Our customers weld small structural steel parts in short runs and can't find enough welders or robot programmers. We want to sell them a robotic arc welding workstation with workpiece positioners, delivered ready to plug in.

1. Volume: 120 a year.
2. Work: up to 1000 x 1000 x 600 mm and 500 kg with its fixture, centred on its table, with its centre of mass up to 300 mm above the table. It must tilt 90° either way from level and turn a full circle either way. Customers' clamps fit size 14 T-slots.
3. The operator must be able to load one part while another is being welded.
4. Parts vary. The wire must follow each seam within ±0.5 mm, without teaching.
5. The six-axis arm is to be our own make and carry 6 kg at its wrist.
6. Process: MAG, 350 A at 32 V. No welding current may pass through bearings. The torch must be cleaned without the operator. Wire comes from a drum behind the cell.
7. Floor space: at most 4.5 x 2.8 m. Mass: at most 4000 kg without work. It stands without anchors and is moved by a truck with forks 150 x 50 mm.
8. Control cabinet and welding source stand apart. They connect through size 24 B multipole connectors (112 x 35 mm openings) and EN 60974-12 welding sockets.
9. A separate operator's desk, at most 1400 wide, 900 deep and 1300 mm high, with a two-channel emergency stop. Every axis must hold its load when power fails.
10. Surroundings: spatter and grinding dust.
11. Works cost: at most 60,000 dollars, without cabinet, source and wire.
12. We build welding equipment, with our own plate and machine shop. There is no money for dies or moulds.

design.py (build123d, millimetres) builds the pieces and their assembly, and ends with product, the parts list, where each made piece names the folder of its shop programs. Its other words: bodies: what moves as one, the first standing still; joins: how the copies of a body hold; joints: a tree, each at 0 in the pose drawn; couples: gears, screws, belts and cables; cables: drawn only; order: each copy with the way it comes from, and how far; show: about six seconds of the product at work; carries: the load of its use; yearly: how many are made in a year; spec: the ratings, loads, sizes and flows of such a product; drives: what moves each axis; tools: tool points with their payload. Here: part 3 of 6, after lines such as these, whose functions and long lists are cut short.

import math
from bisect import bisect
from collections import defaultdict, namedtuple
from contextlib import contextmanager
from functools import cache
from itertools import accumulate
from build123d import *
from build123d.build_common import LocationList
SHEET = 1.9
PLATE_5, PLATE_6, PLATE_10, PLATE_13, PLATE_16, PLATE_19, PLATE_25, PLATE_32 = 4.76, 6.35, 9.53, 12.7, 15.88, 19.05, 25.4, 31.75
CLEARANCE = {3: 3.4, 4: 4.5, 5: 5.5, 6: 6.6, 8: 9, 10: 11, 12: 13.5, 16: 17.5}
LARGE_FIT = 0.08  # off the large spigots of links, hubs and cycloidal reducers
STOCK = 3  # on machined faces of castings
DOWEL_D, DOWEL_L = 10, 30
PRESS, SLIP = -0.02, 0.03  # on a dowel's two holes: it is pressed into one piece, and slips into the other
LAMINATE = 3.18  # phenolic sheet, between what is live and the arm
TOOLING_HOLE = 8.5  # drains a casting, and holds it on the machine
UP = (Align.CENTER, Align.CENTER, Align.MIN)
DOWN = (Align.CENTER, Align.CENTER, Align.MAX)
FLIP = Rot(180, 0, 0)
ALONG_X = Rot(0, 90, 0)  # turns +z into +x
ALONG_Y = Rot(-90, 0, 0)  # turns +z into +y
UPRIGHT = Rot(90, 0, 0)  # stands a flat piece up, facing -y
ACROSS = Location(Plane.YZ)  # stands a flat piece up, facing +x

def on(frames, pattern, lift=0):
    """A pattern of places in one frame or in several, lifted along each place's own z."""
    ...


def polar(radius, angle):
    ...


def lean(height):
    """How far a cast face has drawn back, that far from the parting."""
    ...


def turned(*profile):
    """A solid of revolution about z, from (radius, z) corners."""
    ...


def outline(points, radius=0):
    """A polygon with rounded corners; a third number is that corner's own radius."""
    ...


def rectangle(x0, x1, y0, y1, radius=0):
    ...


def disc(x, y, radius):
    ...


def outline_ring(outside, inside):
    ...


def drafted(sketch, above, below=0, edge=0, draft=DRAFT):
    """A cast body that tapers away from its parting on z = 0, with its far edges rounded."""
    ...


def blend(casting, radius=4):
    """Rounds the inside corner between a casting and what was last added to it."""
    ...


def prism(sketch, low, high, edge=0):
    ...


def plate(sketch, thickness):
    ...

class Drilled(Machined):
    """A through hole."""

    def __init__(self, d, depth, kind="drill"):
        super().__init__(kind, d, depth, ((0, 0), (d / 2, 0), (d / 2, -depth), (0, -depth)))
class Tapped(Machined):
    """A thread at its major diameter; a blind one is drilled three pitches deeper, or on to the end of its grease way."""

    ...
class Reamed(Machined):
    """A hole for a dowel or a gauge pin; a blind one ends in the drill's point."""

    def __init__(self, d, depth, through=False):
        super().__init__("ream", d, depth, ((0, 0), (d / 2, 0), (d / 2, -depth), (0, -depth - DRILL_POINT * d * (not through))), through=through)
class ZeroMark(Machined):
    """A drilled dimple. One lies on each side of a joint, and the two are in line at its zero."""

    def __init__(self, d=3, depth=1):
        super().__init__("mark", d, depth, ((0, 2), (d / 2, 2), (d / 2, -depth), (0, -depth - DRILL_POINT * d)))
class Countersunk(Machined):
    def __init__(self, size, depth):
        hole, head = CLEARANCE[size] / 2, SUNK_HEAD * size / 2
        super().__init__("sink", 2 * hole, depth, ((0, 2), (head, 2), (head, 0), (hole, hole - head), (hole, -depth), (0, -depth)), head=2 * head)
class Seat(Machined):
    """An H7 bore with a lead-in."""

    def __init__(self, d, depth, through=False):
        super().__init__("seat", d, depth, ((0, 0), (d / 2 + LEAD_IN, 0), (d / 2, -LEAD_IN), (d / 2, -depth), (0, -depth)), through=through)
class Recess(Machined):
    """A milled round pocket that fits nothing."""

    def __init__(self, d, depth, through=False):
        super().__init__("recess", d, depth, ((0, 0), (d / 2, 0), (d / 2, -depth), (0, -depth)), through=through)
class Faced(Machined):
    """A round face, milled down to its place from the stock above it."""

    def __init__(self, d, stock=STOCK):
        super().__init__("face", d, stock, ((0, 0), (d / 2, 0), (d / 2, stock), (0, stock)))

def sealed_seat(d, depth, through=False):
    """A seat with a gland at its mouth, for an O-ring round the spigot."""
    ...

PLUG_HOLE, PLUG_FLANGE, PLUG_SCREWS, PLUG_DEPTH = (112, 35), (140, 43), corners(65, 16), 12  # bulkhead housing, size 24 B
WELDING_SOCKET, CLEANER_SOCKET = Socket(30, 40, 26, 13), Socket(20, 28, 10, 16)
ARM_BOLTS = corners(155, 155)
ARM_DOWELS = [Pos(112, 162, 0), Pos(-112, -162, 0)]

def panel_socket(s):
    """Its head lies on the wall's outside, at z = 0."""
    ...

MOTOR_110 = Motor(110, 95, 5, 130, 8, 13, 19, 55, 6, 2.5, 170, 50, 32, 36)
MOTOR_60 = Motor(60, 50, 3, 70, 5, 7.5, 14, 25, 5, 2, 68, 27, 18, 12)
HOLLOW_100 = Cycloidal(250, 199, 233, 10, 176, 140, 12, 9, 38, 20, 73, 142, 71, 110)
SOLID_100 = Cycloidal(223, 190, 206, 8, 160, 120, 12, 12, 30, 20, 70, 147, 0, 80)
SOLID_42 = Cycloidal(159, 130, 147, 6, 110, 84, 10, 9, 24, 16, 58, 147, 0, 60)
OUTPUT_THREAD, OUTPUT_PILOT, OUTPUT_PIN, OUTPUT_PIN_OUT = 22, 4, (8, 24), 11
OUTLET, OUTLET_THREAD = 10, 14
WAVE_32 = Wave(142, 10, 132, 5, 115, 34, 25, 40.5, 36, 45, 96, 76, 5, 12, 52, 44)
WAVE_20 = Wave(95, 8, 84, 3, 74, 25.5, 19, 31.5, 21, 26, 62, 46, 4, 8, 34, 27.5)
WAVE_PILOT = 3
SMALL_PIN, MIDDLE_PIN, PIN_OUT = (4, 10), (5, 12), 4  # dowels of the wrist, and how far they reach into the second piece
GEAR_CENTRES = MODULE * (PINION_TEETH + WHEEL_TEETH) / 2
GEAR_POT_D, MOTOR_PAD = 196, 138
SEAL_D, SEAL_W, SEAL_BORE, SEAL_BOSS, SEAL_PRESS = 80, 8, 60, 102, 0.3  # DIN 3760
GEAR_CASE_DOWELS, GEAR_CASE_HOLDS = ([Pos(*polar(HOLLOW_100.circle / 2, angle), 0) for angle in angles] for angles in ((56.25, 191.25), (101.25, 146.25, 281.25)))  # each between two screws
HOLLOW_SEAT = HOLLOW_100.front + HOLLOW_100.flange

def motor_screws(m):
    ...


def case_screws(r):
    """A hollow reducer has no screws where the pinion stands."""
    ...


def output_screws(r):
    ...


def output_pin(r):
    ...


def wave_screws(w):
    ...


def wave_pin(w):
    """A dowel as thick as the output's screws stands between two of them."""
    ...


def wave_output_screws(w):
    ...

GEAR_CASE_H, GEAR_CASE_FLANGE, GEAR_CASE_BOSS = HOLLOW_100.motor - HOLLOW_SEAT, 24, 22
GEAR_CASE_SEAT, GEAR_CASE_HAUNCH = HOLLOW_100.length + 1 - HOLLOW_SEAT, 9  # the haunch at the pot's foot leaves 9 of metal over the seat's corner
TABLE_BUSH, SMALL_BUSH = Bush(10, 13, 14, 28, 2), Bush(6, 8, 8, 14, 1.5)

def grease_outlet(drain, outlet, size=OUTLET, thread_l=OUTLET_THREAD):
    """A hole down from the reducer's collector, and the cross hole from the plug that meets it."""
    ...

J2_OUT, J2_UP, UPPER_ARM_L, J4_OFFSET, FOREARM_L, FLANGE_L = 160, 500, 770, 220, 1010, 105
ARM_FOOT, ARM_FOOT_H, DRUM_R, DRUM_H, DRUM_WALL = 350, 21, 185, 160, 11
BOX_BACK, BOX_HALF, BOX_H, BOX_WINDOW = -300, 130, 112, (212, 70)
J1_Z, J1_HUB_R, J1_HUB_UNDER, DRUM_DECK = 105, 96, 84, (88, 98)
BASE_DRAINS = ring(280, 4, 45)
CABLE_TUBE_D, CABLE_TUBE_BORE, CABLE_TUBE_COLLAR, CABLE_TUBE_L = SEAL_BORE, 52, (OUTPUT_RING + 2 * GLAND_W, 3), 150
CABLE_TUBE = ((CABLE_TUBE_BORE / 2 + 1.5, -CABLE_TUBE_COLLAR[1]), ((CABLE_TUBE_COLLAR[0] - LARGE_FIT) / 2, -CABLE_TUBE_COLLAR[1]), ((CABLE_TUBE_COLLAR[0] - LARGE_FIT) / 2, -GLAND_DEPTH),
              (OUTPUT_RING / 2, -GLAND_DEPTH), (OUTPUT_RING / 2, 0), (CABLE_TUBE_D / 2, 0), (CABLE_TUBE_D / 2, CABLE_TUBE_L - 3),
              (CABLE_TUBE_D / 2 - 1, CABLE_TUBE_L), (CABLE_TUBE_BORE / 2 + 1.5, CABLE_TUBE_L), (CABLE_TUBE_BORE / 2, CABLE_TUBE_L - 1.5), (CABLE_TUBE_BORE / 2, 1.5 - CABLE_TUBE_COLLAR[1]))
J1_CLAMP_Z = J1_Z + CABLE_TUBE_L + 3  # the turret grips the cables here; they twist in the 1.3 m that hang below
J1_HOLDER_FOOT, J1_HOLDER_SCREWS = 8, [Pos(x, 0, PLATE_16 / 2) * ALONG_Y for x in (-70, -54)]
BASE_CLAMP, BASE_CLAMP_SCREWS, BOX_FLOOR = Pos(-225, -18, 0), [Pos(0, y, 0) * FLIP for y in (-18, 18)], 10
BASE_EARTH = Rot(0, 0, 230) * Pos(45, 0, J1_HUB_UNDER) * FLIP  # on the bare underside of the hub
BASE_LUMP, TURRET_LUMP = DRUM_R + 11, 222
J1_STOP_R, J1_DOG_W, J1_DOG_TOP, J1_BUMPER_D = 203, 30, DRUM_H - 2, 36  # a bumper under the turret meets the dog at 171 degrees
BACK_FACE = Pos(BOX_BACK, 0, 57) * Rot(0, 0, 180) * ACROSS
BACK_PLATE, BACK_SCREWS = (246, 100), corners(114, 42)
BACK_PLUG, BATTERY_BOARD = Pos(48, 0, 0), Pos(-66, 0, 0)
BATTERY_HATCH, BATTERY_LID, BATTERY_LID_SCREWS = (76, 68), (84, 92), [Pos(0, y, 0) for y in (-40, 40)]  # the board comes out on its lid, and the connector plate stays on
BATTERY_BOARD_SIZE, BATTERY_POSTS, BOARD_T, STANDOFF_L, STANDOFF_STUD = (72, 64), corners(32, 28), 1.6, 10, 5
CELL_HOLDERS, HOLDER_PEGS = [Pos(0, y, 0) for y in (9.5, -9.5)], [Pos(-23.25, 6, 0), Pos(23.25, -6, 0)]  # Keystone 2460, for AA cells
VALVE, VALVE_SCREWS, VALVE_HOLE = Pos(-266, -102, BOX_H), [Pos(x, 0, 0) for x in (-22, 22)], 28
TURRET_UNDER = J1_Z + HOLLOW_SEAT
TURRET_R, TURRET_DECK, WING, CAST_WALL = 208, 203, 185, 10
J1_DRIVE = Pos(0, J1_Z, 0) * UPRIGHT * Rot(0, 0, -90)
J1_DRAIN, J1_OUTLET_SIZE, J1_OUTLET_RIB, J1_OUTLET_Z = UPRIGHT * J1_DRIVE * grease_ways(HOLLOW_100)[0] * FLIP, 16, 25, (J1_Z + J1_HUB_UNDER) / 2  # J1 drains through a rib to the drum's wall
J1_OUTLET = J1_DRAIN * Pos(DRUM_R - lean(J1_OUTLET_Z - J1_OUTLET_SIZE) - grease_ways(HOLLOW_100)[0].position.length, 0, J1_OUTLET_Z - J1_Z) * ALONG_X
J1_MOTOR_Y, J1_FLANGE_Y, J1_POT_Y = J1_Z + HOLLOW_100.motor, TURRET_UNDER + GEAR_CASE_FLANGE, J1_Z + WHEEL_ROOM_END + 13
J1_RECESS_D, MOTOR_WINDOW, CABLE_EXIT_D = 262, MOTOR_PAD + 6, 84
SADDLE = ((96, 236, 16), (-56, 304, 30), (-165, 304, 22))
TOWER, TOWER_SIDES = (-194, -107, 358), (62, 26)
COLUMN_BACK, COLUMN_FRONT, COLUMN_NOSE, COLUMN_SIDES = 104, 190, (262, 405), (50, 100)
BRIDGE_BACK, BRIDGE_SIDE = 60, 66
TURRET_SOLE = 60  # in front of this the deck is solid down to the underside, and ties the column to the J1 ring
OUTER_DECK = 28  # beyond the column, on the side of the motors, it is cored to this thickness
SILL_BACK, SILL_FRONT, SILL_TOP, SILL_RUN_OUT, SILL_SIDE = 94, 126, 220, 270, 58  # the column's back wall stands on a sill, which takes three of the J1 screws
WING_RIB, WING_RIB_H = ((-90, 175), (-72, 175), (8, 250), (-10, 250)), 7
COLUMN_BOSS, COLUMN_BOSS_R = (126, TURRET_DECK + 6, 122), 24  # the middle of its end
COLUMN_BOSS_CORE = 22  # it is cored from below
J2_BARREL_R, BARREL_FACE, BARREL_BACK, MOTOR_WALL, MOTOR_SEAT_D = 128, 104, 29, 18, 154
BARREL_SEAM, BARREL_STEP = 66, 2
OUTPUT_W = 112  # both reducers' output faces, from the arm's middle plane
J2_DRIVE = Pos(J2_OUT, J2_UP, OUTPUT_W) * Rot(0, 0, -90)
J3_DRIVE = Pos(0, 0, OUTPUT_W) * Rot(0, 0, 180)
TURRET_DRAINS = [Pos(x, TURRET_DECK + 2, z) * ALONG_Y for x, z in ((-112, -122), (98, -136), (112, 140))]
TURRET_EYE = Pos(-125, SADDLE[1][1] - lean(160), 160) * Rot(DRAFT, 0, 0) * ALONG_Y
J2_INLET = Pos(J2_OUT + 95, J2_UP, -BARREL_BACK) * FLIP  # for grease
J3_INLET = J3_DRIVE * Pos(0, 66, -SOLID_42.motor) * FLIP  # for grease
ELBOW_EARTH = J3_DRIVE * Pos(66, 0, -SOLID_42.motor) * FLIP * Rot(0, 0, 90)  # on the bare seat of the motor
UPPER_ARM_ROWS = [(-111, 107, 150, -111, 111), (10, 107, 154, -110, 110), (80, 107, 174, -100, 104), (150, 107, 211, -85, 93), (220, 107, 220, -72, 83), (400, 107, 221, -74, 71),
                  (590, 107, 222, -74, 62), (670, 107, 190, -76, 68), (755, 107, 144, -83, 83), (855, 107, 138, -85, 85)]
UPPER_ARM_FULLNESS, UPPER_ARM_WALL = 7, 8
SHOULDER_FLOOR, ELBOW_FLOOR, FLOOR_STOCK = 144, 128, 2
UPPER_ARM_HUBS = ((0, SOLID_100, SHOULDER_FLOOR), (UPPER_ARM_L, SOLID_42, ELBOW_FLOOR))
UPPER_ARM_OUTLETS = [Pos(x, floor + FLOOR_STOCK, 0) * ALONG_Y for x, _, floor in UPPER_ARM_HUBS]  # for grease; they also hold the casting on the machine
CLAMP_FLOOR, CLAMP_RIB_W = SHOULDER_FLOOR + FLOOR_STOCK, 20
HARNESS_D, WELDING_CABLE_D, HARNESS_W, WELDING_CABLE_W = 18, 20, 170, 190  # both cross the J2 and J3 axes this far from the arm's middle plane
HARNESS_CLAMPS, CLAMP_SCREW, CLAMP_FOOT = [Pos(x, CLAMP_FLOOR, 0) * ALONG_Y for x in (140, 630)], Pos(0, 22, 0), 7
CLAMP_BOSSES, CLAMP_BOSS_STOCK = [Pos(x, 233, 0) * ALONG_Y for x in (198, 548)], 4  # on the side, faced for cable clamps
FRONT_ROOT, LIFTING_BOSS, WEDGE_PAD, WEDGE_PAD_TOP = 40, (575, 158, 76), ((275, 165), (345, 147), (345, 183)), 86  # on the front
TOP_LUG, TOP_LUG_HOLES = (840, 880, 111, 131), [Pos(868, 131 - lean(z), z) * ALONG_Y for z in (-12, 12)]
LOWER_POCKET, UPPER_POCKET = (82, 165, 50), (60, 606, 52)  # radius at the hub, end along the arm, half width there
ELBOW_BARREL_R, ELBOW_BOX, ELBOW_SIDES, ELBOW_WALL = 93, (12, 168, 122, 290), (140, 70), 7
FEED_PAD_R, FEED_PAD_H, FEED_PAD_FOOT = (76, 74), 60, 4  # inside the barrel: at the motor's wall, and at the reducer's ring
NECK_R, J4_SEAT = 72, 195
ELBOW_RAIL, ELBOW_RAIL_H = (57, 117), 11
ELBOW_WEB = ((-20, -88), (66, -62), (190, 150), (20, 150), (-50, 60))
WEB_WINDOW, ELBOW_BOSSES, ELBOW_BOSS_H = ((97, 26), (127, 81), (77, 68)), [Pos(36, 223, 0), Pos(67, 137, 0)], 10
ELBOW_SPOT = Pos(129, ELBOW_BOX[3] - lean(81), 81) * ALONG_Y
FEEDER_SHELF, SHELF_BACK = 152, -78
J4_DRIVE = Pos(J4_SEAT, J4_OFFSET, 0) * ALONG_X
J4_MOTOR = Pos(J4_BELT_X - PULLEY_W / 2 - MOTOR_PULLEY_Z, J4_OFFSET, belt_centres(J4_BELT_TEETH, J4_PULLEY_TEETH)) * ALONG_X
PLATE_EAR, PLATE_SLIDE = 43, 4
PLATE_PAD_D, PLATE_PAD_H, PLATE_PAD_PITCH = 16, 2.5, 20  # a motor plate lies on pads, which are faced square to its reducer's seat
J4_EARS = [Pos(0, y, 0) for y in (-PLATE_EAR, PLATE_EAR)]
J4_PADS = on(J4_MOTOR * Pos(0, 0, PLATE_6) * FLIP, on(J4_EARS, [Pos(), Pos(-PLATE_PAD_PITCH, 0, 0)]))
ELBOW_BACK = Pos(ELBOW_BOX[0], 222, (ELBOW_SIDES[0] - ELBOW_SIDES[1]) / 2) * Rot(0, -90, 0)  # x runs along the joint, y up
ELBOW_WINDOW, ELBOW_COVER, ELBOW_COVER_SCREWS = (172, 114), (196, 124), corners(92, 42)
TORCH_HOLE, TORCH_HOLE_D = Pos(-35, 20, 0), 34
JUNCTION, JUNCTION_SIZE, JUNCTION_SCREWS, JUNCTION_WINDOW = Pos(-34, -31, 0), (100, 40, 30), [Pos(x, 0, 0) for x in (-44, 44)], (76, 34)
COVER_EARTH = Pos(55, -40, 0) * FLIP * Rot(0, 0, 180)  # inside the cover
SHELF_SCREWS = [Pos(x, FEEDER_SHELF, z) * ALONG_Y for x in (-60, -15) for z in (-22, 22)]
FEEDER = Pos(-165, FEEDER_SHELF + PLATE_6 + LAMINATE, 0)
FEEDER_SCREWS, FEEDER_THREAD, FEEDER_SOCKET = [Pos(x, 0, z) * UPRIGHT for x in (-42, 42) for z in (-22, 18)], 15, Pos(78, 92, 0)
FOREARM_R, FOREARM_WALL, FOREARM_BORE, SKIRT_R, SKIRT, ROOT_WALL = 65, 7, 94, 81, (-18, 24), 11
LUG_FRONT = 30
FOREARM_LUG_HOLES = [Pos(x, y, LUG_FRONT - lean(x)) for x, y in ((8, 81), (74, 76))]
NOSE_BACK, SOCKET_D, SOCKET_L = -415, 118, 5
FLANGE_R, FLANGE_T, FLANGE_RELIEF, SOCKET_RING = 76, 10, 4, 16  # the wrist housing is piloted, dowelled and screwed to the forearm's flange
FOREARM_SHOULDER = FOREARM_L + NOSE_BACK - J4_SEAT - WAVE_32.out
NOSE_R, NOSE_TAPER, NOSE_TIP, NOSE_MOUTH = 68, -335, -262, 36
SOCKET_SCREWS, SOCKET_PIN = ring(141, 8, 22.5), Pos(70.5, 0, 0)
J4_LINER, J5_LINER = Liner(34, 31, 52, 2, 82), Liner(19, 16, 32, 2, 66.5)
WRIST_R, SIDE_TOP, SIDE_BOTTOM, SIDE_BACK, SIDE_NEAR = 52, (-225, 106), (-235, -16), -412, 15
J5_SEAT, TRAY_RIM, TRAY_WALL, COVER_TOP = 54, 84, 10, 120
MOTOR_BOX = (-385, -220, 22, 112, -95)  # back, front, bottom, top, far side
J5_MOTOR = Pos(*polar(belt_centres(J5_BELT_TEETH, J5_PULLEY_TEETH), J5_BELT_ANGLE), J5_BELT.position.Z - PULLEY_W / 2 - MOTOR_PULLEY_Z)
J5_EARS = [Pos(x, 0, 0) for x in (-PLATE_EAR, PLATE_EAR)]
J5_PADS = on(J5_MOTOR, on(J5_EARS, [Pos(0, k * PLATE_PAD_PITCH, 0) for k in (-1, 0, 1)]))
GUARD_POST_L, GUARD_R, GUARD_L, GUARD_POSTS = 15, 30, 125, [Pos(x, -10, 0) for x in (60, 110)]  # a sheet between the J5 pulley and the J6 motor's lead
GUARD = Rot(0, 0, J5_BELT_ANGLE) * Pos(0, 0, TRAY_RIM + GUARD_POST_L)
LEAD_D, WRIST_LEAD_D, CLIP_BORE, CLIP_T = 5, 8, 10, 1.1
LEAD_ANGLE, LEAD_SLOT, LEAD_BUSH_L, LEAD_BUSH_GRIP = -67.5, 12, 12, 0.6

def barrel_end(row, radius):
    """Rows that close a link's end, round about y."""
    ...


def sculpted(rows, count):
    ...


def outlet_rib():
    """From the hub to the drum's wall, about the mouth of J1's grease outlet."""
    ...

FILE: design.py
def base_body():
    """The casting's outside; its box runs on behind as a core print."""
    with BuildPart() as body:
        with Locations((0, 0, -STOCK)):
            add(drafted(rectangle(-ARM_FOOT / 2, ARM_FOOT / 2, -ARM_FOOT / 2, ARM_FOOT / 2, 22), ARM_FOOT_H + 2 + STOCK, edge=3))
            add(drafted(disc(0, 0, DRUM_R), DRUM_H + STOCK, edge=3))
            blend(body)
            add(drafted(rectangle(BOX_BACK - 40, -100, -BOX_HALF, BOX_HALF, 14), BOX_H + STOCK, edge=6))
            blend(body)
            add(drafted(rectangle(150, BASE_LUMP, -22, 22, 10), DRUM_H - 12, edge=3))  # carries the zero mark
            blend(body)
        with Locations((-J1_STOP_R, 0, BOX_H - 4)):
            add(drafted(rectangle(-20, 30, -J1_DOG_W / 2, J1_DOG_W / 2, 6), J1_DOG_TOP - BOX_H + 4, edge=2))
        top, floor = DRUM_R - DRUM_WALL - 4.5, DRUM_DECK[1]
        add(turned((0, DRUM_H + 1), (top, DRUM_H + 1), (top - 2.5, floor + 4), (top - 6.5, floor), (J1_HUB_R + 4, floor), (J1_HUB_R, floor + 4), (J1_HUB_R - 0.5, J1_Z + OUTPUT_PILOT), (0, J1_Z + OUTPUT_PILOT)), mode=Mode.SUBTRACT)
        with Locations(J1_OUTLET * ALONG_X.inverse()):
            add(drafted(outlet_rib(), J1_OUTLET_RIB / 2, edge=3))
    return body.part


def base_room():
    inside = DRUM_R - DRUM_WALL
    with BuildPart() as room:
        with Locations(ACROSS):
            add(prism(rectangle(13 - BOX_HALF, BOX_HALF - 13, 40, BOX_H - 10, 6), BOX_BACK + 12, -100))
        add(prism(disc(0, 0, DRUM_R - 3), 0, DRUM_H), mode=Mode.SUBTRACT)
        add(turned((0, -STOCK), (inside - 12, -STOCK), (inside - 12, 14), (inside, 26), (inside - 2, DRUM_DECK[0] - 5), (inside - 7, DRUM_DECK[0]), (J1_HUB_R + 2, DRUM_DECK[0]), (J1_HUB_R - 5, J1_HUB_UNDER - STOCK), (0, J1_HUB_UNDER - STOCK)))
        with Locations(ACROSS):
            add(prism(rectangle(12 - BOX_HALF, BOX_HALF - 12, BOX_FLOOR, DRUM_DECK[0] - 4, 6), BOX_BACK + 12, -100))
        with Locations(J1_OUTLET * ALONG_X.inverse() * FLIP):
            add(drafted(outlet_rib(), J1_OUTLET_RIB / 2, edge=3), mode=Mode.SUBTRACT)
        with Locations(BACK_FACE):
            add(prism(rectangle(-BOX_WINDOW[0] / 2, BOX_WINDOW[0] / 2, -BOX_WINDOW[1] / 2, BOX_WINDOW[1] / 2, 6), -20, 1))
            Box(400, 200, 60, align=UP)
    return room.part


def make_arm_base():
    with BuildPart() as base:
        add(base_body())
        add(base_room(), mode=Mode.SUBTRACT)
        split(bisect_by=Plane.XY, keep=Keep.TOP)
        with Locations((0, 0, J1_Z + OUTPUT_PILOT)):
            Seat(HOLLOW_100.output, OUTPUT_PILOT)
        with Locations((0, 0, J1_Z)):
            Seat(*CABLE_TUBE_COLLAR)
            with Locations((0, 0, -CABLE_TUBE_COLLAR[1])):
                Recess(CABLE_TUBE_D, J1_Z - J1_HUB_UNDER - CABLE_TUBE_COLLAR[1], through=True)
        with Locations(Pos(0, 0, J1_HUB_UNDER) * FLIP):
            Faced(2 * J1_HUB_R - 20)
        with Locations(on(UPRIGHT * J1_DRIVE, output_screws(HOLLOW_100), J1_Z - J1_HUB_UNDER)):
            Drilled(CLEARANCE[12], J1_Z - J1_HUB_UNDER)
        grease_outlet(J1_DRAIN, J1_OUTLET, J1_OUTLET_SIZE, 21)
        with Locations(on(Pos(), ARM_BOLTS, ARM_FOOT_H)):
            Faced(32)
            Drilled(CLEARANCE[16], ARM_FOOT_H)
        with Locations(on(ARM_DOWELS, FLIP)):
            Reamed(DOWEL_D + SLIP, ARM_FOOT_H + 2, through=True)
        with Locations(on(Pos(), BASE_DRAINS, DRUM_DECK[1])):
            Drilled(TOOLING_HOLE, DRUM_DECK[1] - DRUM_DECK[0], "hold")
        with Locations(on(BACK_FACE, BACK_SCREWS)):
            Tapped(5, 12, through=True)
        with Locations(on(VALVE, VALVE_SCREWS)):
            Tapped(6, 11, through=True)
        with Locations(VALVE):
            Recess(VALVE_HOLE, 14, through=True)
        with Locations(on(BASE_CLAMP, BASE_CLAMP_SCREWS)):
            Countersunk(6, BOX_FLOOR)
        with Locations(BASE_EARTH):
            Tapped(5, 9)
        with Locations(Pos(BASE_LUMP - lean(135 + STOCK), 0, 135) * ALONG_X):
            ZeroMark()
    return base.part


def make_cable_tube():
    return turned(*CABLE_TUBE)


def make_j1_clamp_holder():
    """Holds the cable clamp over the tube; its foot is screwed to the turret's saddle."""
    with BuildPart() as holder:
        with BuildSketch():
            Circle(CABLE_TUBE_BORE / 2 + 6)
            add(rectangle(J1_HOLDER_SCREWS[0].position.X - 8, 0, 0, J1_HOLDER_FOOT))
            Circle(CABLE_TUBE_BORE / 2, mode=Mode.SUBTRACT)
        extrude(amount=PLATE_16)
        with Locations(on(Pos(), J1_HOLDER_SCREWS, J1_HOLDER_FOOT)):
            Drilled(CLEARANCE[6], J1_HOLDER_FOOT)
    return holder.part


def make_j1_bumper():
    """Stretched over the head of the M16 stop screw."""
    return turned((11.6, 0), (J1_BUMPER_D / 2, 0), (J1_BUMPER_D / 2, 15), (11.6, 15))


def make_connector_plate():
    with BuildPart() as back:
        with BuildSketch():
            RectangleRounded(*BACK_PLATE, 6)
            with Locations(BACK_PLUG):
                RectangleRounded(*PLUG_HOLE, 3, mode=Mode.SUBTRACT)
            with Locations(BATTERY_BOARD):
                RectangleRounded(*BATTERY_HATCH, 3, mode=Mode.SUBTRACT)
            with Locations(BACK_SCREWS):
                Circle(CLEARANCE[5] / 2, mode=Mode.SUBTRACT)
        extrude(amount=PLATE_6)
        with Locations(on(BACK_PLUG, PLUG_SCREWS, PLATE_6)):
            Tapped(4, PLATE_6, through=True)
        with Locations(on(BATTERY_BOARD, BATTERY_LID_SCREWS, PLATE_6)):
            Tapped(4, PLATE_6, through=True)
    return back.part


def make_battery_lid():
    with BuildPart() as lid:
        with BuildSketch():
            RectangleRounded(*BATTERY_LID, 5)
        extrude(amount=PLATE_6)
        with Locations(on(Pos(), BATTERY_LID_SCREWS, PLATE_6)):
            Drilled(CLEARANCE[4], PLATE_6)
        with Locations(on(Pos(), BATTERY_POSTS, PLATE_6)):
            Tapped(3, PLATE_6, through=True)
    return lid.part


def board(size, posts):
    with BuildPart() as card:
        with BuildSketch():
            RectangleRounded(*size, 2)
            with Locations(posts):
                Circle(1.6, mode=Mode.SUBTRACT)
        extrude(amount=BOARD_T)
    return card.part


def make_battery_board():
    with BuildPart() as card:
        add(board(BATTERY_BOARD_SIZE, BATTERY_POSTS))
        with Locations(on(CELL_HOLDERS, HOLDER_PEGS)):
            Cylinder(1.3, BOARD_T, align=UP, mode=Mode.SUBTRACT)
    return card.part


def standoff(length):
    with BuildPart() as post:
        with BuildSketch():
            RegularPolygon(2.75, 6, major_radius=False)
        extrude(amount=length)
        Cylinder(1.5, STANDOFF_STUD, align=DOWN)
        with Locations((0, 0, length)):
            Cylinder(1.5, 7, align=DOWN, mode=Mode.SUBTRACT)
    return post.part


def make_gas_valve():
    """Shielding gas valve and welding socket on one foot; the gas has a coupling of its own."""
    with BuildPart() as valve:
        with BuildSketch():
            add(rectangle(-30, 30, -50, 14, 4))
            with Locations(VALVE_SCREWS):
                Circle(CLEARANCE[6] / 2, mode=Mode.SUBTRACT)
        extrude(amount=5)
        add(prism(rectangle(-44, 34, -72, -30, 4), 2, 108, 3))
        add(prism(rectangle(-62, -40, -68, -34, 3), 50, 96, 2))
        with Locations(Pos(5, -72, 72) * UPRIGHT):
            add(panel_socket(WELDING_SOCKET))
        with Locations(Pos(-60, -51, 62) * Rot(0, -90, 0)):
            Cylinder(6, 34, align=UP)
    return valve.part


def upright_round(radius, z=0):
    """A cylinder parallel to the turret's own axis."""
    with BuildPart() as drum:
        with Locations(Pos(0, 0, z) * ALONG_Y):
            Cylinder(radius, J2_UP, align=UP)
    return drum.part


def turret_outlines(inset, foot):
    """Saddle, cable tower and column, seen along the shoulder's axis."""
    (front, low, r0), (knee, top, r1), (back, _, r2) = SADDLE
    saddle = outline([(front - inset, foot, 14), (front - inset, low - 0.7 * inset, r0), (knee - 0.2 * inset, top - inset, r1), (back + inset, top - inset, r2), (back + inset, foot, 14)])
    tower = rectangle(TOWER[0] + inset, TOWER[1] - inset, foot, TOWER[2] - inset, 14)
    crown = COLUMN_NOSE[1] - inset
    nose = COLUMN_FRONT + (COLUMN_NOSE[0] - COLUMN_FRONT) * (crown - TURRET_DECK) / (COLUMN_NOSE[1] - TURRET_DECK)
    column = outline([(COLUMN_BACK + inset, foot), (COLUMN_FRONT - inset, foot), (COLUMN_FRONT - inset, TURRET_DECK + 10), (nose - inset, crown), (COLUMN_BACK + inset, crown)], 14)
    return saddle, tower, column


def turret_body():
    """The casting's outside, parted on its middle plane; it runs on below into the core print."""
    foot = TURRET_UNDER - 30
    saddle, tower, column = turret_outlines(0, foot + 6)
    with BuildPart() as body:
        add(drafted(rectangle(-TURRET_R - 20, TURRET_R + 20, foot, TURRET_DECK), WING - 1, WING) & upright_round(TURRET_R))
        add(drafted(tower, *TOWER_SIDES, edge=6))
        blend(body, 6)
        add(drafted(saddle, WING, edge=6))
        add(drafted(column, *COLUMN_SIDES, edge=8))
        add(drafted(disc(J2_OUT, J2_UP, J2_BARREL_R), BARREL_SEAM) + drafted(disc(J2_OUT, J2_UP, J2_BARREL_R), 0, BARREL_BACK, edge=7))
        blend(body, 10)
        add(drafted(disc(J2_OUT, J2_UP, J2_BARREL_R - BARREL_STEP), BARREL_FACE, edge=6))  # steps in at a seam round the barrel
        add(drafted(disc(J2_OUT, J2_UP, MOTOR_SEAT_D / 2 - 1), 0, SOLID_100.motor - OUTPUT_W + STOCK))
        add(drafted(rectangle(180, TURRET_LUMP, foot, TURRET_DECK - 5, 6), 20, 20, edge=3))  # carries the zero mark and the stop screw
        blend(body)
        add(drafted(rectangle(J2_OUT - 42, J2_OUT - 26, J2_UP + 110, J2_UP + 133, 4), 88, edge=3))  # rib on the barrel
        add(drafted(rectangle(BRIDGE_BACK, COLUMN_BACK + 8, foot, J1_POT_Y + 9, 6), BRIDGE_SIDE, edge=4))  # over the gear case, between saddle and column
        add(drafted(rectangle(SILL_BACK, COLUMN_BACK + 8, foot, SILL_TOP, 6), 0, SILL_SIDE, edge=4))
        add(drafted(disc(*COLUMN_BOSS[:2], COLUMN_BOSS_R), COLUMN_BOSS[2], edge=3))  # boss beside the column
        with Locations((0, 0, WING - 8)):  # harness clamp and rib on the wing
            add(drafted(rectangle(-150, -100, 235, 292, 8), 22, edge=3))
            blend(body)
            add(drafted(outline(WING_RIB, 4), WING_RIB_H + 8, edge=2))
            blend(body, 3)
    return body.part


def drive_room(r):
    """The cored room of a solid reducer: round its flange, in its seat, and the grease room behind it."""
    flange, pilot, seat, floor = r.od / 2 + 3, r.pilot / 2 - STOCK, r.front + r.flange - STOCK, MOTOR_WALL - r.motor
    behind = seat + 3 * r.screw + 12
    with BuildPart() as room:
        add(turned((0, 30), (flange, 30), (flange, -seat), (pilot, -seat), (pilot, -behind), (flange, -behind - 10), (flange, floor + 6), (flange - 6, floor), (MOTOR_110.pilot / 2 - STOCK, floor),
                   (MOTOR_110.pilot / 2 - STOCK, -r.motor - 30), (0, -r.motor - 30)))
        with Locations(on(Pos(0, 0, floor), motor_screws(MOTOR_110))):  # bosses keep the motor's threads blind
            Cone(10, 7, 6, align=UP, mode=Mode.SUBTRACT)
    return room.part


def machine_drive_room(frame, r):
    """The seats of a solid reducer and of its motor."""
    with Locations(frame * Pos(0, 0, -r.front - r.flange)):
        Faced(r.od + 4)
        sealed_seat(r.pilot, r.length - r.front - r.flange + 2)
        with Locations(case_screws(r)):
            Tapped(r.screw, 2 * r.screw + 4)
    with Locations(frame * Pos(0, 0, -r.motor) * FLIP):
        Faced(MOTOR_SEAT_D)
        sealed_seat(MOTOR_110.pilot, MOTOR_WALL, through=True)
        with Locations(motor_screws(MOTOR_110)):
            Tapped(8, 14.5)


def turret_room():
    foot = TURRET_UNDER - 20
    saddle, tower, column = turret_outlines(CAST_WALL, foot)
    with BuildPart() as room:
        with Locations((0, 0, CAST_WALL)):
            add(drafted(saddle, WING - 2 * CAST_WALL, edge=4))
        add(prism(tower, CAST_WALL - TOWER_SIDES[1], TOWER_SIDES[0] - CAST_WALL))
        add(prism(column, CAST_WALL - COLUMN_SIDES[1], COLUMN_SIDES[0] - CAST_WALL))
        add(prism(disc(J2_OUT, J2_UP, J2_BARREL_R), -BARREL_BACK, WING), mode=Mode.SUBTRACT)  # behind the barrel the column is cored up to its crown
        add(prism(outline([(COLUMN_BACK, foot), (SILL_FRONT, foot), (SILL_FRONT, SILL_TOP, 20), (COLUMN_BACK, SILL_RUN_OUT)]), -COLUMN_SIDES[1], COLUMN_SIDES[0]), mode=Mode.SUBTRACT)
        add(prism(rectangle(-TURRET_R, TURRET_SOLE, foot, TURRET_DECK - 15), CAST_WALL + 1 - WING, WING - CAST_WALL - 1) & upright_round(TURRET_R - 12))
        add(prism(rectangle(0, TURRET_R, foot, TURRET_DECK - OUTER_DECK), CAST_WALL + 1 - WING, -COLUMN_SIDES[1] - 5) & upright_round(TURRET_R - 12))
        add(prism(rectangle(BRIDGE_BACK, COLUMN_BACK - 2, SILL_TOP, J1_POT_Y, 4), CAST_WALL, BRIDGE_SIDE - CAST_WALL, 3))  # between saddle and column
        (x, y, end), half = COLUMN_BOSS, COLUMN_BOSS_CORE / 2
        add(prism(rectangle(x - half, x + half, foot, y + half, half - 1), COLUMN_SIDES[0] + CAST_WALL, end - CAST_WALL, 4))
        with Locations(ALONG_Y):  # the ring that the J1 drive is bolted to stands in it
            Cylinder(J1_RECESS_D / 2 + 12, TURRET_DECK, align=UP, mode=Mode.SUBTRACT)
            recess, haunch, pot, boss = J1_RECESS_D / 2 - STOCK, GEAR_POT_D / 2 + GEAR_CASE_HAUNCH + 0.5, GEAR_POT_D / 2 + 3, SEAL_BOSS / 2 + 3
            add(turned((0, foot), (recess, foot), (recess, J1_FLANGE_Y - STOCK), (haunch, J1_FLANGE_Y - STOCK), (haunch, J1_FLANGE_Y), (pot, J1_FLANGE_Y + haunch - pot), (pot, J1_POT_Y),
                       (boss, J1_POT_Y), (boss, J1_MOTOR_Y + 4), (CABLE_EXIT_D / 2, J1_MOTOR_Y + 4), (CABLE_EXIT_D / 2, TOWER[2]), (0, TOWER[2])))
            add(prism(rectangle(-MOTOR_WINDOW / 2, MOTOR_WINDOW / 2, GEAR_CENTRES - MOTOR_WINDOW / 2, GEAR_CENTRES + MOTOR_WINDOW / 2, 16), foot, J1_POT_Y))
            add(prism(disc(0, 0, 2 * TURRET_R), 0, TURRET_UNDER))
        with Locations(J2_DRIVE):
            add(drive_room(SOLID_100))
    return room.part


def make_turret():
    with BuildPart() as turret:
        add(turret_body())
        add(turret_room(), mode=Mode.SUBTRACT)
        with Locations(J1_DRIVE * Pos(0, 0, -HOLLOW_SEAT)):
            Recess(J1_RECESS_D, GEAR_CASE_FLANGE)
        with Locations(J1_DRIVE * Pos(0, 0, -HOLLOW_SEAT - GEAR_CASE_FLANGE)):
            with Locations(case_screws(HOLLOW_100)):
                Tapped(10, 19.5)
            with Locations(on(on(FLIP, GEAR_CASE_DOWELS), FLIP)):
                Reamed(DOWEL_D + SLIP, TURRET_DECK - J1_FLANGE_Y, through=True)
        machine_drive_room(J2_DRIVE, SOLID_100)
        with Locations(Pos(J1_STOP_R, TURRET_UNDER, 0) * UPRIGHT):
            Tapped(16, 23)
        with Locations(TURRET_DRAINS):
            Drilled(TOOLING_HOLE, TURRET_DECK + 2 - TURRET_UNDER)
        with Locations(J2_INLET):
            Tapped(8, BARREL_BACK + OUTPUT_W + MOTOR_WALL - SOLID_100.motor, through=True)
        with Locations(on(UPRIGHT.inverse() * Pos(0, 0, J1_CLAMP_Z), J1_HOLDER_SCREWS)):
            Tapped(6, CAST_WALL, through=True)
        with Locations(TURRET_EYE):
            Tapped(12, CAST_WALL + 1, through=True)
        with Locations(Pos(TURRET_LUMP, 180, 0) * ALONG_X, Pos(J2_OUT + J2_BARREL_R - BARREL_STEP - lean(90), J2_UP, 90) * ALONG_X):
            ZeroMark()
    return turret.part


@cache
def upper_arm_body():
    first, *middle, last = UPPER_ARM_ROWS
    with BuildPart() as body:
        add(sculpted(barrel_end(first, first[4]) + middle + barrel_end(last, -last[4])[::-1], 48))
        with Locations((0, 0, FRONT_ROOT)):  # lifting boss and clamp pads on the front
            add(drafted(disc(*LIFTING_BOSS[:2], 23), LIFTING_BOSS[2] - FRONT_ROOT, edge=3))
            blend(body)
            add(drafted(outline(WEDGE_PAD, 6), WEDGE_PAD_TOP - FRONT_ROOT, edge=2))
            blend(body)
            add(drafted(outline([(648, 142), (690, 132), (690, 152)], 4), 38, edge=1.5))
            blend(body)
        with Locations(FLIP):  # lug behind the elbow
            add(drafted(rectangle(790, 836, -135, -111, 6), 104, edge=2))
            blend(body)
        add(drafted(rectangle(*TOP_LUG, 5), 26, 26, edge=4))
        with Locations(CLAMP_BOSSES):
            add(turned((0, -21), (21, -21), (18, -2), (15, CLAMP_BOSS_STOCK), (0, CLAMP_BOSS_STOCK + 0.5)))
    return body.part


def arm_pocket(centre, floor, radius, end, half):
    way = math.copysign(1, end - centre)
    with BuildSketch() as shape:
        add(disc(centre, 0, radius))
        x, z = polar(radius, 90 - math.degrees(math.atan((radius - half) / abs(end - centre))) - 2)
        add(outline([(centre + way * x, -z), (end, -half, 14), (end, half, 14), (centre + way * x, z)]))
    with BuildPart() as pocket:
        with Locations(ALONG_Y):
            add(prism(shape.sketch, floor + FLOOR_STOCK, 260))
    return pocket.part


@cache
def upper_arm_room():
    wall = UPPER_ARM_WALL
    rows = [(x, y0 + wall, y1 - wall - 1, z0 + wall, z1 - wall) for x, y0, y1, z0, z1 in UPPER_ARM_ROWS[3:7]]
    rows[0] = (rows[0][0], CLAMP_FLOOR + 1, *rows[0][2:])  # the shoulder's thick floor runs out into the wall
    rib = HARNESS_CLAMPS[1].position.X
    with BuildPart() as room:
        add(sculpted([*rows, (625, *rows[-1][1:2], rows[-1][2] - 14, *rows[-1][3:])], 14))
        add(arm_pocket(0, SHOULDER_FLOOR, *LOWER_POCKET))
        add(arm_pocket(UPPER_ARM_L, ELBOW_FLOOR, *UPPER_POCKET))
        add(prism(rectangle(rib - CLAMP_RIB_W / 2, rib + CLAMP_RIB_W / 2, OUTPUT_W, CLAMP_FLOOR, 2), -70, 70), mode=Mode.SUBTRACT)  # a ledge across the upper pocket
    return room.part


def make_upper_arm():
    with BuildPart() as arm:
        add(upper_arm_body())
        add(upper_arm_room(), mode=Mode.SUBTRACT)
        for (x, r, floor), outlet in zip(UPPER_ARM_HUBS, UPPER_ARM_OUTLETS):
            with Locations(Pos(x, OUTPUT_W - OUTPUT_PILOT - 2, 0) * UPRIGHT):
                Seat(r.output, OUTPUT_PILOT + 2)
            with Locations(Pos(x, floor, 0) * ALONG_Y):
                with Locations(output_screws(r)):
                    Faced(2 * r.output_screw + 2, FLOOR_STOCK + 0.5)
                    Drilled(CLEARANCE[r.output_screw], floor - OUTPUT_W)
            with Locations(Pos(x, OUTPUT_W, 0) * ALONG_Y * output_pin(r) * FLIP):
                Reamed(OUTPUT_PIN[0] + PRESS, floor + FLOOR_STOCK - OUTPUT_W, through=True)
            with Locations(outlet):
                Tapped(OUTLET, OUTLET_THREAD, way=floor + FLOOR_STOCK + 1 - OUTPUT_W)
        with Locations((0, 116, UPPER_ARM_ROWS[1][4]), (UPPER_ARM_L, 116, UPPER_ARM_ROWS[-1][4] - 0.5)):
            ZeroMark()
        with Locations(TOP_LUG_HOLES):
            Tapped(6, TOP_LUG[3] - TOP_LUG[2], through=True)
        with Locations(CLAMP_BOSSES):
            Faced(38, CLAMP_BOSS_STOCK + 1)
            Tapped(6, 10)
        with Locations(on(HARNESS_CLAMPS, CLAMP_SCREW)):
            Tapped(6, 11)
        with Locations(LIFTING_BOSS):
            Tapped(12, 26, through=True)
    return arm.part


def make_harness_clamp():
    """Holds both cables off the floor of the upper arm's pocket."""
    with BuildPart() as clamp:
        add(prism(rectangle(-8, 8, -13, 30, 3), 0, CLAMP_FOOT))
        add(prism(rectangle(-8, 8, -13, 13, 3), 0, WELDING_CABLE_W + WELDING_CABLE_D / 2 + 3 - CLAMP_FLOOR, 2))
        for w, diameter in ((HARNESS_W, HARNESS_D), (WELDING_CABLE_W, WELDING_CABLE_D)):
            with Locations(Pos(0, 0, w - CLAMP_FLOOR) * ALONG_X):
                Cylinder(diameter / 2, 16, mode=Mode.SUBTRACT)
        with Locations(CLAMP_SCREW):
            Cylinder(CLEARANCE[6] / 2, CLAMP_FOOT, align=UP, mode=Mode.SUBTRACT)
    return clamp.part


def elbow_body():
    back, front, bottom, top = ELBOW_BOX
    with BuildPart() as body:
        add(drafted(rectangle(back - 12, front, bottom, top, 12), *ELBOW_SIDES, edge=5))
        with Locations(Pos(0, J4_OFFSET, 0) * ALONG_X):
            add(turned((0, front - 20), (NECK_R - 5, front - 20), (NECK_R, front + 4), (NECK_R, J4_SEAT + STOCK), (0, J4_SEAT + STOCK + 2)))
            blend(body)
        add(drafted(rectangle(*ELBOW_RAIL, top - 6, top + ELBOW_RAIL_H, 5), 9, 9, edge=2))  # clamp rail on top
        blend(body)
        with Locations(on(Pos(), ELBOW_BOSSES, ELBOW_SIDES[0] - 1)):
            add(drafted(disc(0, 0, 7), ELBOW_BOSS_H + 1, edge=2))
        with Locations(Rot(0, 0, -90)):
            add(drafted(disc(0, 0, ELBOW_BARREL_R), BARREL_FACE, SOLID_42.motor - OUTPUT_W + STOCK, edge=5))
        add(drafted(outline(ELBOW_WEB, 10), 20, 20, edge=5))
        fillet(body.edges(Select.NEW).filter_by(lambda edge: edge.center().Y < ELBOW_BARREL_R), 6)
        add(drafted(outline([(-10, 70), (55, 60), (120, 135), (-10, 135)], 8), 92, edge=4))
        add(drafted(outline([(SHELF_BACK, 120), (-45, 60), (back, 60), (back, FEEDER_SHELF + 6), (SHELF_BACK, FEEDER_SHELF + 6)], 8), 38, 38, edge=3))
    return body.part


def elbow_back_core():
    """Forms the flat back of the box and the feeder's shelf."""
    return prism(rectangle(SHELF_BACK - 30, ELBOW_BOX[0], FEEDER_SHELF, ELBOW_BOX[3] + 20), -ELBOW_SIDES[1] - 20, ELBOW_SIDES[0] + 20)


def plate_pad():
    """As cast; it is faced down to z = 0."""
    return prism(disc(0, 0, PLATE_PAD_D / 2), -PLATE_PAD_H, STOCK)


def feed_pad():
    """Thickens the barrel toward the reducer's ring, so that the motor's wall is fed through it as the casting freezes."""
    (low, high), floor = FEED_PAD_R, MOTOR_WALL - SOLID_42.motor
    outside, top = ELBOW_BARREL_R - ELBOW_WALL, floor + FEED_PAD_H
    return turned((low - FEED_PAD_FOOT, floor), (outside, floor), (outside, top), (high, top), (low, floor + FEED_PAD_FOOT))


def elbow_room():
    back, front, bottom, top = ELBOW_BOX
    wall = ELBOW_WALL
    with BuildPart() as room:
        add(prism(outline([(60, -40), (front - 15, bottom - 8), (front - 15, bottom + 15), (back + 20, bottom + 15), (back + 20, 40)], 6), -12, 12))  # in the web
        add(prism(outline(WEB_WINDOW, 3), 0, 21))
        add(prism(outline([(0, 50), (32, 50), (98, bottom - 2), (98, bottom + 15), (back + 20, bottom + 15), (back + 20, bottom), (0, bottom)], 5), -12, 82))
        add(prism(outline([(SHELF_BACK + 9, 122), (-35, 60), (back - 9, 60), (back - 9, FEEDER_SHELF - 12), (SHELF_BACK + 9, FEEDER_SHELF - 12)], 4), -29, 29))  # under the shelf
        add(prism(disc(0, 0, ELBOW_BARREL_R), -ELBOW_SIDES[1], ELBOW_SIDES[0]), mode=Mode.SUBTRACT)
        add(drafted(rectangle(back + 12, front - wall, bottom + wall, top - wall, 9), ELBOW_SIDES[0] - wall, ELBOW_SIDES[1] - wall, edge=4, draft=1))
        with Locations(on(J4_MOTOR, J4_EARS, PLATE_6)):  # bosses for the motor plate
            add(prism(rectangle(-48, 9, -9, 9, 4), PLATE_PAD_H, 30), mode=Mode.SUBTRACT)
        with Locations(J4_PADS):
            add(plate_pad(), mode=Mode.SUBTRACT)
        with Locations(ELBOW_BACK):
            add(prism(rectangle(-ELBOW_WINDOW[0] / 2, ELBOW_WINDOW[0] / 2, -ELBOW_WINDOW[1] / 2, ELBOW_WINDOW[1] / 2, 6), -16, 1))
        with Locations(J4_DRIVE):
            add(prism(disc(0, 0, WAVE_32.body / 2 - STOCK), -45, 30))
        with Locations(J3_DRIVE):
            add(drive_room(SOLID_42))
            add(feed_pad(), mode=Mode.SUBTRACT)
        add(elbow_back_core())
    return room.part

def make_elbow_housing():
    with BuildPart() as elbow:
        add(elbow_body())
        add(elbow_room(), mode=Mode.SUBTRACT)
        machine_drive_room(J3_DRIVE, SOLID_42)
        with Locations(J3_INLET):
            Tapped(8, MOTOR_WALL, through=True)
        with Locations(ELBOW_EARTH):
            Tapped(5, 10)
        with Locations(J4_DRIVE):
            Faced(2 * NECK_R + 2, STOCK + 2)
            Seat(WAVE_32.body, J4_SEAT - ELBOW_BOX[1] + ELBOW_WALL + 2, through=True)
            with Locations(wave_screws(WAVE_32)):
                Tapped(5, 12)
        with Locations(J4_PADS):
            Faced(PLATE_PAD_D + 4)
        with Locations(on(J4_MOTOR * Pos(0, 0, PLATE_6) * FLIP, J4_EARS)):
            Tapped(5, 11)
        with Locations(on(ELBOW_BACK, ELBOW_COVER_SCREWS)):
            Tapped(4, 8)
        with Locations(SHELF_SCREWS):
            Tapped(6, 12, through=True)
        with Locations(on(Pos(), ELBOW_BOSSES, ELBOW_SIDES[0] + ELBOW_BOSS_H)):
            Tapped(5, 8)
        with Locations(ELBOW_SPOT * Pos(0, 0, 1)):
            Recess(24, 2.5)
        with Locations(Pos(ELBOW_BARREL_R - lean(92), 0, 92) * ALONG_X, Pos(J4_SEAT - 7, J4_OFFSET, NECK_R)):
            ZeroMark()
    return elbow.part


def make_elbow_cover():
    with BuildPart() as cover:
        with BuildSketch():
            RectangleRounded(*ELBOW_COVER, 6)
            for pattern, diameter in ((ELBOW_COVER_SCREWS, CLEARANCE[4]), (on(JUNCTION, JUNCTION_SCREWS), CLEARANCE[4]), (COVER_EARTH * FLIP, CLEARANCE[5]), (TORCH_HOLE, TORCH_HOLE_D)):
                with Locations(pattern):
                    Circle(diameter / 2, mode=Mode.SUBTRACT)
            with Locations(JUNCTION):
                RectangleRounded(*JUNCTION_WINDOW, 3, mode=Mode.SUBTRACT)
        extrude(amount=SHEET)
    return cover.part


def make_junction_block():
    with BuildPart() as block:
        Box(*JUNCTION_SIZE, align=DOWN)
        with Locations(JUNCTION_SCREWS):
            Cylinder(2, 10, align=DOWN, mode=Mode.SUBTRACT)
    return block.part


def motor_plate(ears, size):
    """Its slots let the motor slide along x to tighten the belt."""
    with BuildPart() as carrier:
        with BuildSketch():
            RectangleRounded(*size, 4)
            Circle(MOTOR_60.pilot / 2 + 0.1, mode=Mode.SUBTRACT)
            with Locations(ears):
                SlotCenterToCenter(PLATE_SLIDE, CLEARANCE[5], mode=Mode.SUBTRACT)
        extrude(amount=PLATE_6)
        with Locations(on(Pos(), motor_screws(MOTOR_60), PLATE_6)):
            Tapped(5, PLATE_6, through=True)
    return carrier.part


def make_j4_motor_plate():
    return motor_plate(J4_EARS, (MOTOR_60.side + 2, 2 * PLATE_EAR + 16))


def make_j5_motor_plate():
    return motor_plate(J5_EARS, (2 * PLATE_EAR + 20, MOTOR_60.side + 2))


def laid_flat(pattern, lift=0):
    """Places on a level face of a link, for a flat piece whose own y is the link's -z."""
    return [Pos(place.position.X, -place.position.Z, lift) for place in pattern]


def feeder_insulator_outline():
    return rectangle(-60, 60, -32, 36, 4)


def make_feeder_insulator():
    with BuildPart() as sheet:
        add(plate(feeder_insulator_outline(), LAMINATE))
        with Locations(laid_flat(FEEDER_SCREWS, LAMINATE)):
            Drilled(SMALL_BUSH.d + 0.2, LAMINATE)
    return sheet.part


def make_feeder_bracket():
    """Lies flat in its own x and y; y is the elbow's -z."""
    with BuildPart() as bracket:
        with BuildSketch():
            add(outline([(FEEDER.position.X - 60, -36), (-100, -36), (-100, -75), (-70, -75), (-70, -36), (0, -36), (0, 36), (FEEDER.position.X - 60, 36)], 6))
            for pattern, diameter in ((SHELF_SCREWS, CLEARANCE[6]), (on(FEEDER, FEEDER_SCREWS), SMALL_BUSH.d + 0.2)):
                with Locations(laid_flat(pattern)):
                    Circle(diameter / 2, mode=Mode.SUBTRACT)
        extrude(amount=PLATE_6)
    return bracket.part


def make_wire_feeder():
    """Four rolls on a plate, with a pancake gear motor behind it, as sold."""
    with BuildPart() as feeder:
        add(prism(rectangle(-58, 58, 0, 18, 3), -34, 30))
        add(prism(outline([(-58, 10), (58, 10), (62, 70), (58, 128), (-58, 128), (-62, 70)], 8), -14, 28, 2))
        with Locations(Pos(-18, 80, -14) * FLIP):
            add(turned((0, 0), (44, 0), (44, 26), (62, 30), (62, 62), (56, 70), (30, 74), (30, 88), (0, 88)))
        with Locations([(x, y, 28) for x in (-33, 33) for y in (70, 108)]):
            add(turned((0, 0), (18, 0), (18, 11), (9, 11), (9, 16), (0, 16)))
        with Locations(Pos(-54, 120, 20) * ALONG_Y):  # pressure lever
            add(turned((0, 0), (5, 0), (5, 22), (10, 24), (10, 62), (0, 62)))
        with Locations(FEEDER_SOCKET * ALONG_X):  # wire inlet and torch socket
            add(turned((0, -166), (7, -166), (7, -36), (16, -36), (16, 0), (0, 0)))
        with Locations(FEEDER_SCREWS):
            Cylinder(3, FEEDER_THREAD, align=DOWN, mode=Mode.SUBTRACT)
    return feeder.part


def forearm_body():
    """Along its own z from the J4 output, with a core print at each end."""
    back, end = FOREARM_SHOULDER - FLANGE_T, FOREARM_SHOULDER + SOCKET_L
    with BuildPart() as body:
        add(turned((0, SKIRT[0] - 40), (SKIRT_R, SKIRT[0] - 36), (SKIRT_R, SKIRT[1] - 2), (SKIRT_R - 2, SKIRT[1]), (FOREARM_R + 3, SKIRT[1] + 1), (FOREARM_R, SKIRT[1] + 5),
                   (FOREARM_R, back - STOCK), (FLANGE_R, back - STOCK + 1), (FLANGE_R, end + 36), (0, end + 40)))
        with Locations(ALONG_X):  # cable lug on top
            add(drafted(outline([(-LUG_FRONT, 55), (-2, 55), (-2, 92), (-LUG_FRONT, 92)], 9), 88, 30, edge=3))
    return body.part


def forearm_room():
    end, inside, big, root = FOREARM_SHOULDER + SOCKET_L + STOCK, FOREARM_R - FOREARM_WALL, SKIRT_R + 1, J4_LINER.d / 2 - 2
    return turned((0, SKIRT[0] - 45), (big, SKIRT[0] - 45), (big, SKIRT[0]), (WAVE_32.od / 2 + 3, SKIRT[0]), (WAVE_32.od / 2 + 3, -WAVE_PILOT), (root, -WAVE_PILOT), (root, ROOT_WALL), (inside - 5, ROOT_WALL), (inside, ROOT_WALL + 5),
                  (inside, FOREARM_SHOULDER - 31), (FOREARM_BORE / 2, FOREARM_SHOULDER - 14), (FOREARM_BORE / 2, end), (big, end), (big, end + 45), (0, end + 45))


def make_forearm():
    back, end, spigot = FOREARM_SHOULDER - FLANGE_T, FOREARM_SHOULDER + SOCKET_L - 0.5, (SOCKET_D - LARGE_FIT) / 2
    with BuildPart() as tube:
        add(forearm_body())
        add(forearm_room(), mode=Mode.SUBTRACT)
        add(turned((0, end), (spigot - 1, end), (spigot, end - 1), (spigot, FOREARM_SHOULDER), (SKIRT_R, FOREARM_SHOULDER), (SKIRT_R, end + 10), (0, end + 10)), mode=Mode.SUBTRACT)
        add(prism(outline_ring(2 * SKIRT_R, 2 * FOREARM_R + 1), back - FLANGE_RELIEF, back), mode=Mode.SUBTRACT)
        with Locations(Pos(0, 0, -WAVE_PILOT) * FLIP):
            Seat(WAVE_32.output, WAVE_PILOT)
        with Locations(FLIP):
            Recess(J4_LINER.collar, J4_LINER.collar_h)
            with Locations((0, 0, -J4_LINER.collar_h)):
                Recess(J4_LINER.d + 1, ROOT_WALL - J4_LINER.collar_h, through=True)
            with Locations(wave_output_screws(WAVE_32)):
                Drilled(CLEARANCE[5], ROOT_WALL)
            with Locations(wave_pin(WAVE_32)):
                Reamed(MIDDLE_PIN[0] + PRESS, ROOT_WALL, through=True)
        with Locations(on(Pos(), SOCKET_SCREWS, FOREARM_SHOULDER)):
            Drilled(CLEARANCE[5], FLANGE_T)
        with Locations(on(Pos(), SOCKET_PIN, FOREARM_SHOULDER)):
            Reamed(MIDDLE_PIN[0] + PRESS, FLANGE_T, through=True)
        with Locations(FOREARM_LUG_HOLES):
            Tapped(6, 10)
        with Locations(Pos(-SKIRT_R, 0, -10) * ALONG_X * FLIP):
            ZeroMark()
    return tube.part


def liner_profile(tube):
    bore, collar = tube.bore / 2, tube.collar / 2 - 0.1
    return (bore + 1, tube.collar_h), (collar, tube.collar_h), (collar, 0), (tube.d / 2, 0), (tube.d / 2, -tube.length), (bore + 0.8, -tube.length), (bore, 0.8 - tube.length), (bore, tube.collar_h - 1)


def make_cable_liner():
    return turned(*liner_profile(J4_LINER))


def make_j5_liner():
    return turned(*liner_profile(J5_LINER))


def make_pulley_guard():
    with BuildPart() as guard:
        with BuildSketch():
            Circle(GUARD_R)
            add(outline([(0, -26), (GUARD_L, -26, 6), (GUARD_L, 26, 6), (0, 26)]))
            Circle(J5_LINER.d / 2 + 1.5, mode=Mode.SUBTRACT)
            with Locations(GUARD_POSTS):
                Circle(CLEARANCE[3] / 2, mode=Mode.SUBTRACT)
        extrude(amount=SHEET)
    return guard.part


def make_lead_clip():
    """A P-clip that only guides; its screw stands at the origin, and the lead runs along x."""
    aside, height = -GUARD_POSTS[0].position.Y, CLIP_BORE / 2 + CLIP_T
    with BuildPart() as clip:
        with BuildSketch(Plane.YZ):
            add(rectangle(-4.5, aside, 0, 2 * CLIP_T))
            with Locations((aside, height)):
                Circle(height)
                Circle(CLIP_BORE / 2, mode=Mode.SUBTRACT)
        extrude(amount=4.5, both=True)
        Cylinder(CLEARANCE[3] / 2, 2 * CLIP_T, align=UP, mode=Mode.SUBTRACT)
    return clip.part


def make_lead_bush():
    """It is slit to go round the lead"""
    bore, rim = WRIST_LEAD_D / 2, (LEAD_SLOT + LEAD_BUSH_GRIP) / 2
    return turned((bore, 0), (rim - 1, 0), (rim, 1), (rim, LEAD_BUSH_L - 1), (rim - 1, LEAD_BUSH_L), (bore, LEAD_BUSH_L))


def make_nose_grommet():
    bore, rim = NOSE_MOUTH / 2 - 3, NOSE_MOUTH / 2 + 0.7
    return turned((bore, 0), (rim, 0), (rim, 9), (rim - 1.5, 12), (bore, 12))


def side_edge(corner, way, inset=0):
    """Where the straight edge from that corner meets the wrist's round end."""
    angle = math.degrees(math.atan2(corner[1], corner[0]) - way * math.acos(WRIST_R / math.hypot(*corner)))
    return polar(WRIST_R - inset, angle)


def side_outline(inset=0, back=SIDE_BACK):
    upper, lower = side_edge(SIDE_TOP, 1), side_edge(SIDE_BOTTOM, -1)
    with BuildSketch() as shape:
        with BuildLine():
            Polyline(upper, SIDE_TOP, (back, SIDE_TOP[1]), (back, SIDE_BOTTOM[1]), SIDE_BOTTOM, lower)
            ThreePointArc(lower, (WRIST_R, 0), upper)
        make_face()
        if inset:
            offset(amount=-inset, kind=Kind.INTERSECTION)
        fillet([vertex for vertex in shape.vertices() if vertex.X < -100], 10)
    return shape.sketch


def belt_cover_screws():
    half = TRAY_WALL / 2
    places = [Pos(x, y, 0) for x in (SIDE_BACK + 16, SIDE_TOP[0] - 20) for y in (SIDE_TOP[1] - half, SIDE_BOTTOM[1] + half)]
    for corner, way in ((SIDE_TOP, 1), (SIDE_BOTTOM, -1)):
        edge, inner = Vector(side_edge(corner, way)), Vector(side_edge(corner, way, half))
        places.append(Pos(inner + (Vector(corner) - edge) * 0.45))
    return places


def from_above(points, radius=0):
    """An outline given as (x, z), for a body that is drafted along y."""
    return outline([(x, -z) for x, z in points], radius)


def side_arm_plan(inset, far):
    return from_above([(SIDE_BACK + inset, far), (SIDE_BACK + inset, 22 + inset), (-215, SIDE_NEAR + 1 + inset), (-130, J5_SEAT - STOCK + inset), (WRIST_R + 10, J5_SEAT - STOCK + inset), (WRIST_R + 10, far)], 8)


def wrist_body():
    """The housing's outside, parted on the forearm's level; its side runs on outward as a core print."""
    back, front, _, top, far = MOTOR_BOX
    with BuildPart() as side:
        with Locations(ALONG_Y):
            add(drafted(side_arm_plan(0, TRAY_RIM + 36), 120, 60, draft=1.2))
        add(prism(side_outline(back=SIDE_BACK - 20), -10, 150), mode=Mode.INTERSECT)
    with BuildPart() as body:
        add(side.part)
        with Locations(ALONG_Y):
            add(drafted(from_above([(back, far), (front, far), (front, 72), (back, 72)], 12), top, edge=6))
            add(drafted(disc(-328, -30, 36), 0, 70, edge=6, draft=10))  # round boss underneath
            blend(body)
        with Locations(ALONG_X):
            add(turned((0, NOSE_BACK - 34), (FLANGE_R, NOSE_BACK - 30), (FLANGE_R, NOSE_BACK + SOCKET_RING), (NOSE_R, NOSE_BACK + SOCKET_RING + 5), (NOSE_R, NOSE_TAPER),
                       (NOSE_R - 12, NOSE_TAPER + 36), (NOSE_MOUTH / 2 + 10, NOSE_TIP), (0, NOSE_TIP + 2)))
    return body.part


def wrist_outer_cores():
    """They form the underside of the motor box, the back of the nose and the rim of the belt tray."""
    back, front, bottom, _, far = MOTOR_BOX
    with BuildPart() as cores:
        add(prism(rectangle(back - 2, front + 2, -1, bottom), far - 2, SIDE_NEAR))
        with Locations(ALONG_X):
            add(turned((0, NOSE_BACK), (NOSE_R + 0.2, NOSE_BACK), (NOSE_R + 0.2, NOSE_TAPER), (NOSE_R - 11.8, NOSE_TAPER + 36), (NOSE_MOUTH / 2 + 10.2, NOSE_TIP), (0, NOSE_TIP + 2.2)), mode=Mode.SUBTRACT)
            add(prism(disc(0, 0, FLANGE_R + 1), NOSE_BACK - 40, NOSE_BACK - STOCK))
        add(prism(rectangle(SIDE_BACK - 10, WRIST_R + 20, -70, 130), TRAY_RIM + STOCK, 160))
    return cores.part


def wrist_room():
    back, front, bottom, top, far = MOTOR_BOX
    with BuildPart() as tray:
        with Locations(ALONG_Y):
            add(prism(side_arm_plan(8, 140), -60, 120))
        add(prism(side_outline(TRAY_WALL), 0, 130), mode=Mode.INTERSECT)
        add(prism(disc(0, 0, WRIST_R - 4), 0, J5_SEAT + WAVE_20.depth), mode=Mode.SUBTRACT)
        with Locations(ALONG_X):
            add(prism(disc(0, 0, FLANGE_R), NOSE_BACK, NOSE_BACK + SOCKET_RING + 4), mode=Mode.SUBTRACT)
        with Locations(on(GUARD, GUARD_POSTS)):  # bosses for the guard
            Cylinder(5, TRAY_RIM, align=DOWN, mode=Mode.SUBTRACT)
    with BuildPart() as room:
        add(tray.part)
        add(prism(rectangle(back + 9, front - 9, bottom + 6, top - 9, 6), far + 8, 62))
        with Locations(ALONG_X):
            inside = NOSE_R - 8
            add(turned((0, NOSE_BACK - 5), (SOCKET_D / 2 - STOCK, NOSE_BACK - 5), (SOCKET_D / 2 - STOCK, NOSE_BACK + SOCKET_RING + 4), (inside - 3, NOSE_TAPER), (inside - 13, NOSE_TAPER + 34), (NOSE_MOUTH / 2, NOSE_TIP - 6), (NOSE_MOUTH / 2, NOSE_TIP + 8), (0, NOSE_TIP + 8)))
        add(prism(rectangle(NOSE_TAPER, NOSE_TIP + 8, SIDE_BOTTOM[1] + TRAY_WALL, 14), 0, 30))  # from the nose into the tray
        add(prism(disc(0, 0, WAVE_20.body / 2 - STOCK), 20, TRAY_RIM))
        for ear in on(J5_MOTOR, J5_EARS):  # bridges for the motor plate
            add(prism(rectangle(ear.position.X - 9, ear.position.X + 9, SIDE_BOTTOM[1], top), ear.position.Z - 15, ear.position.Z - PLATE_PAD_H), mode=Mode.SUBTRACT)
        with Locations(J5_PADS):
            add(plate_pad(), mode=Mode.SUBTRACT)
    return room.part
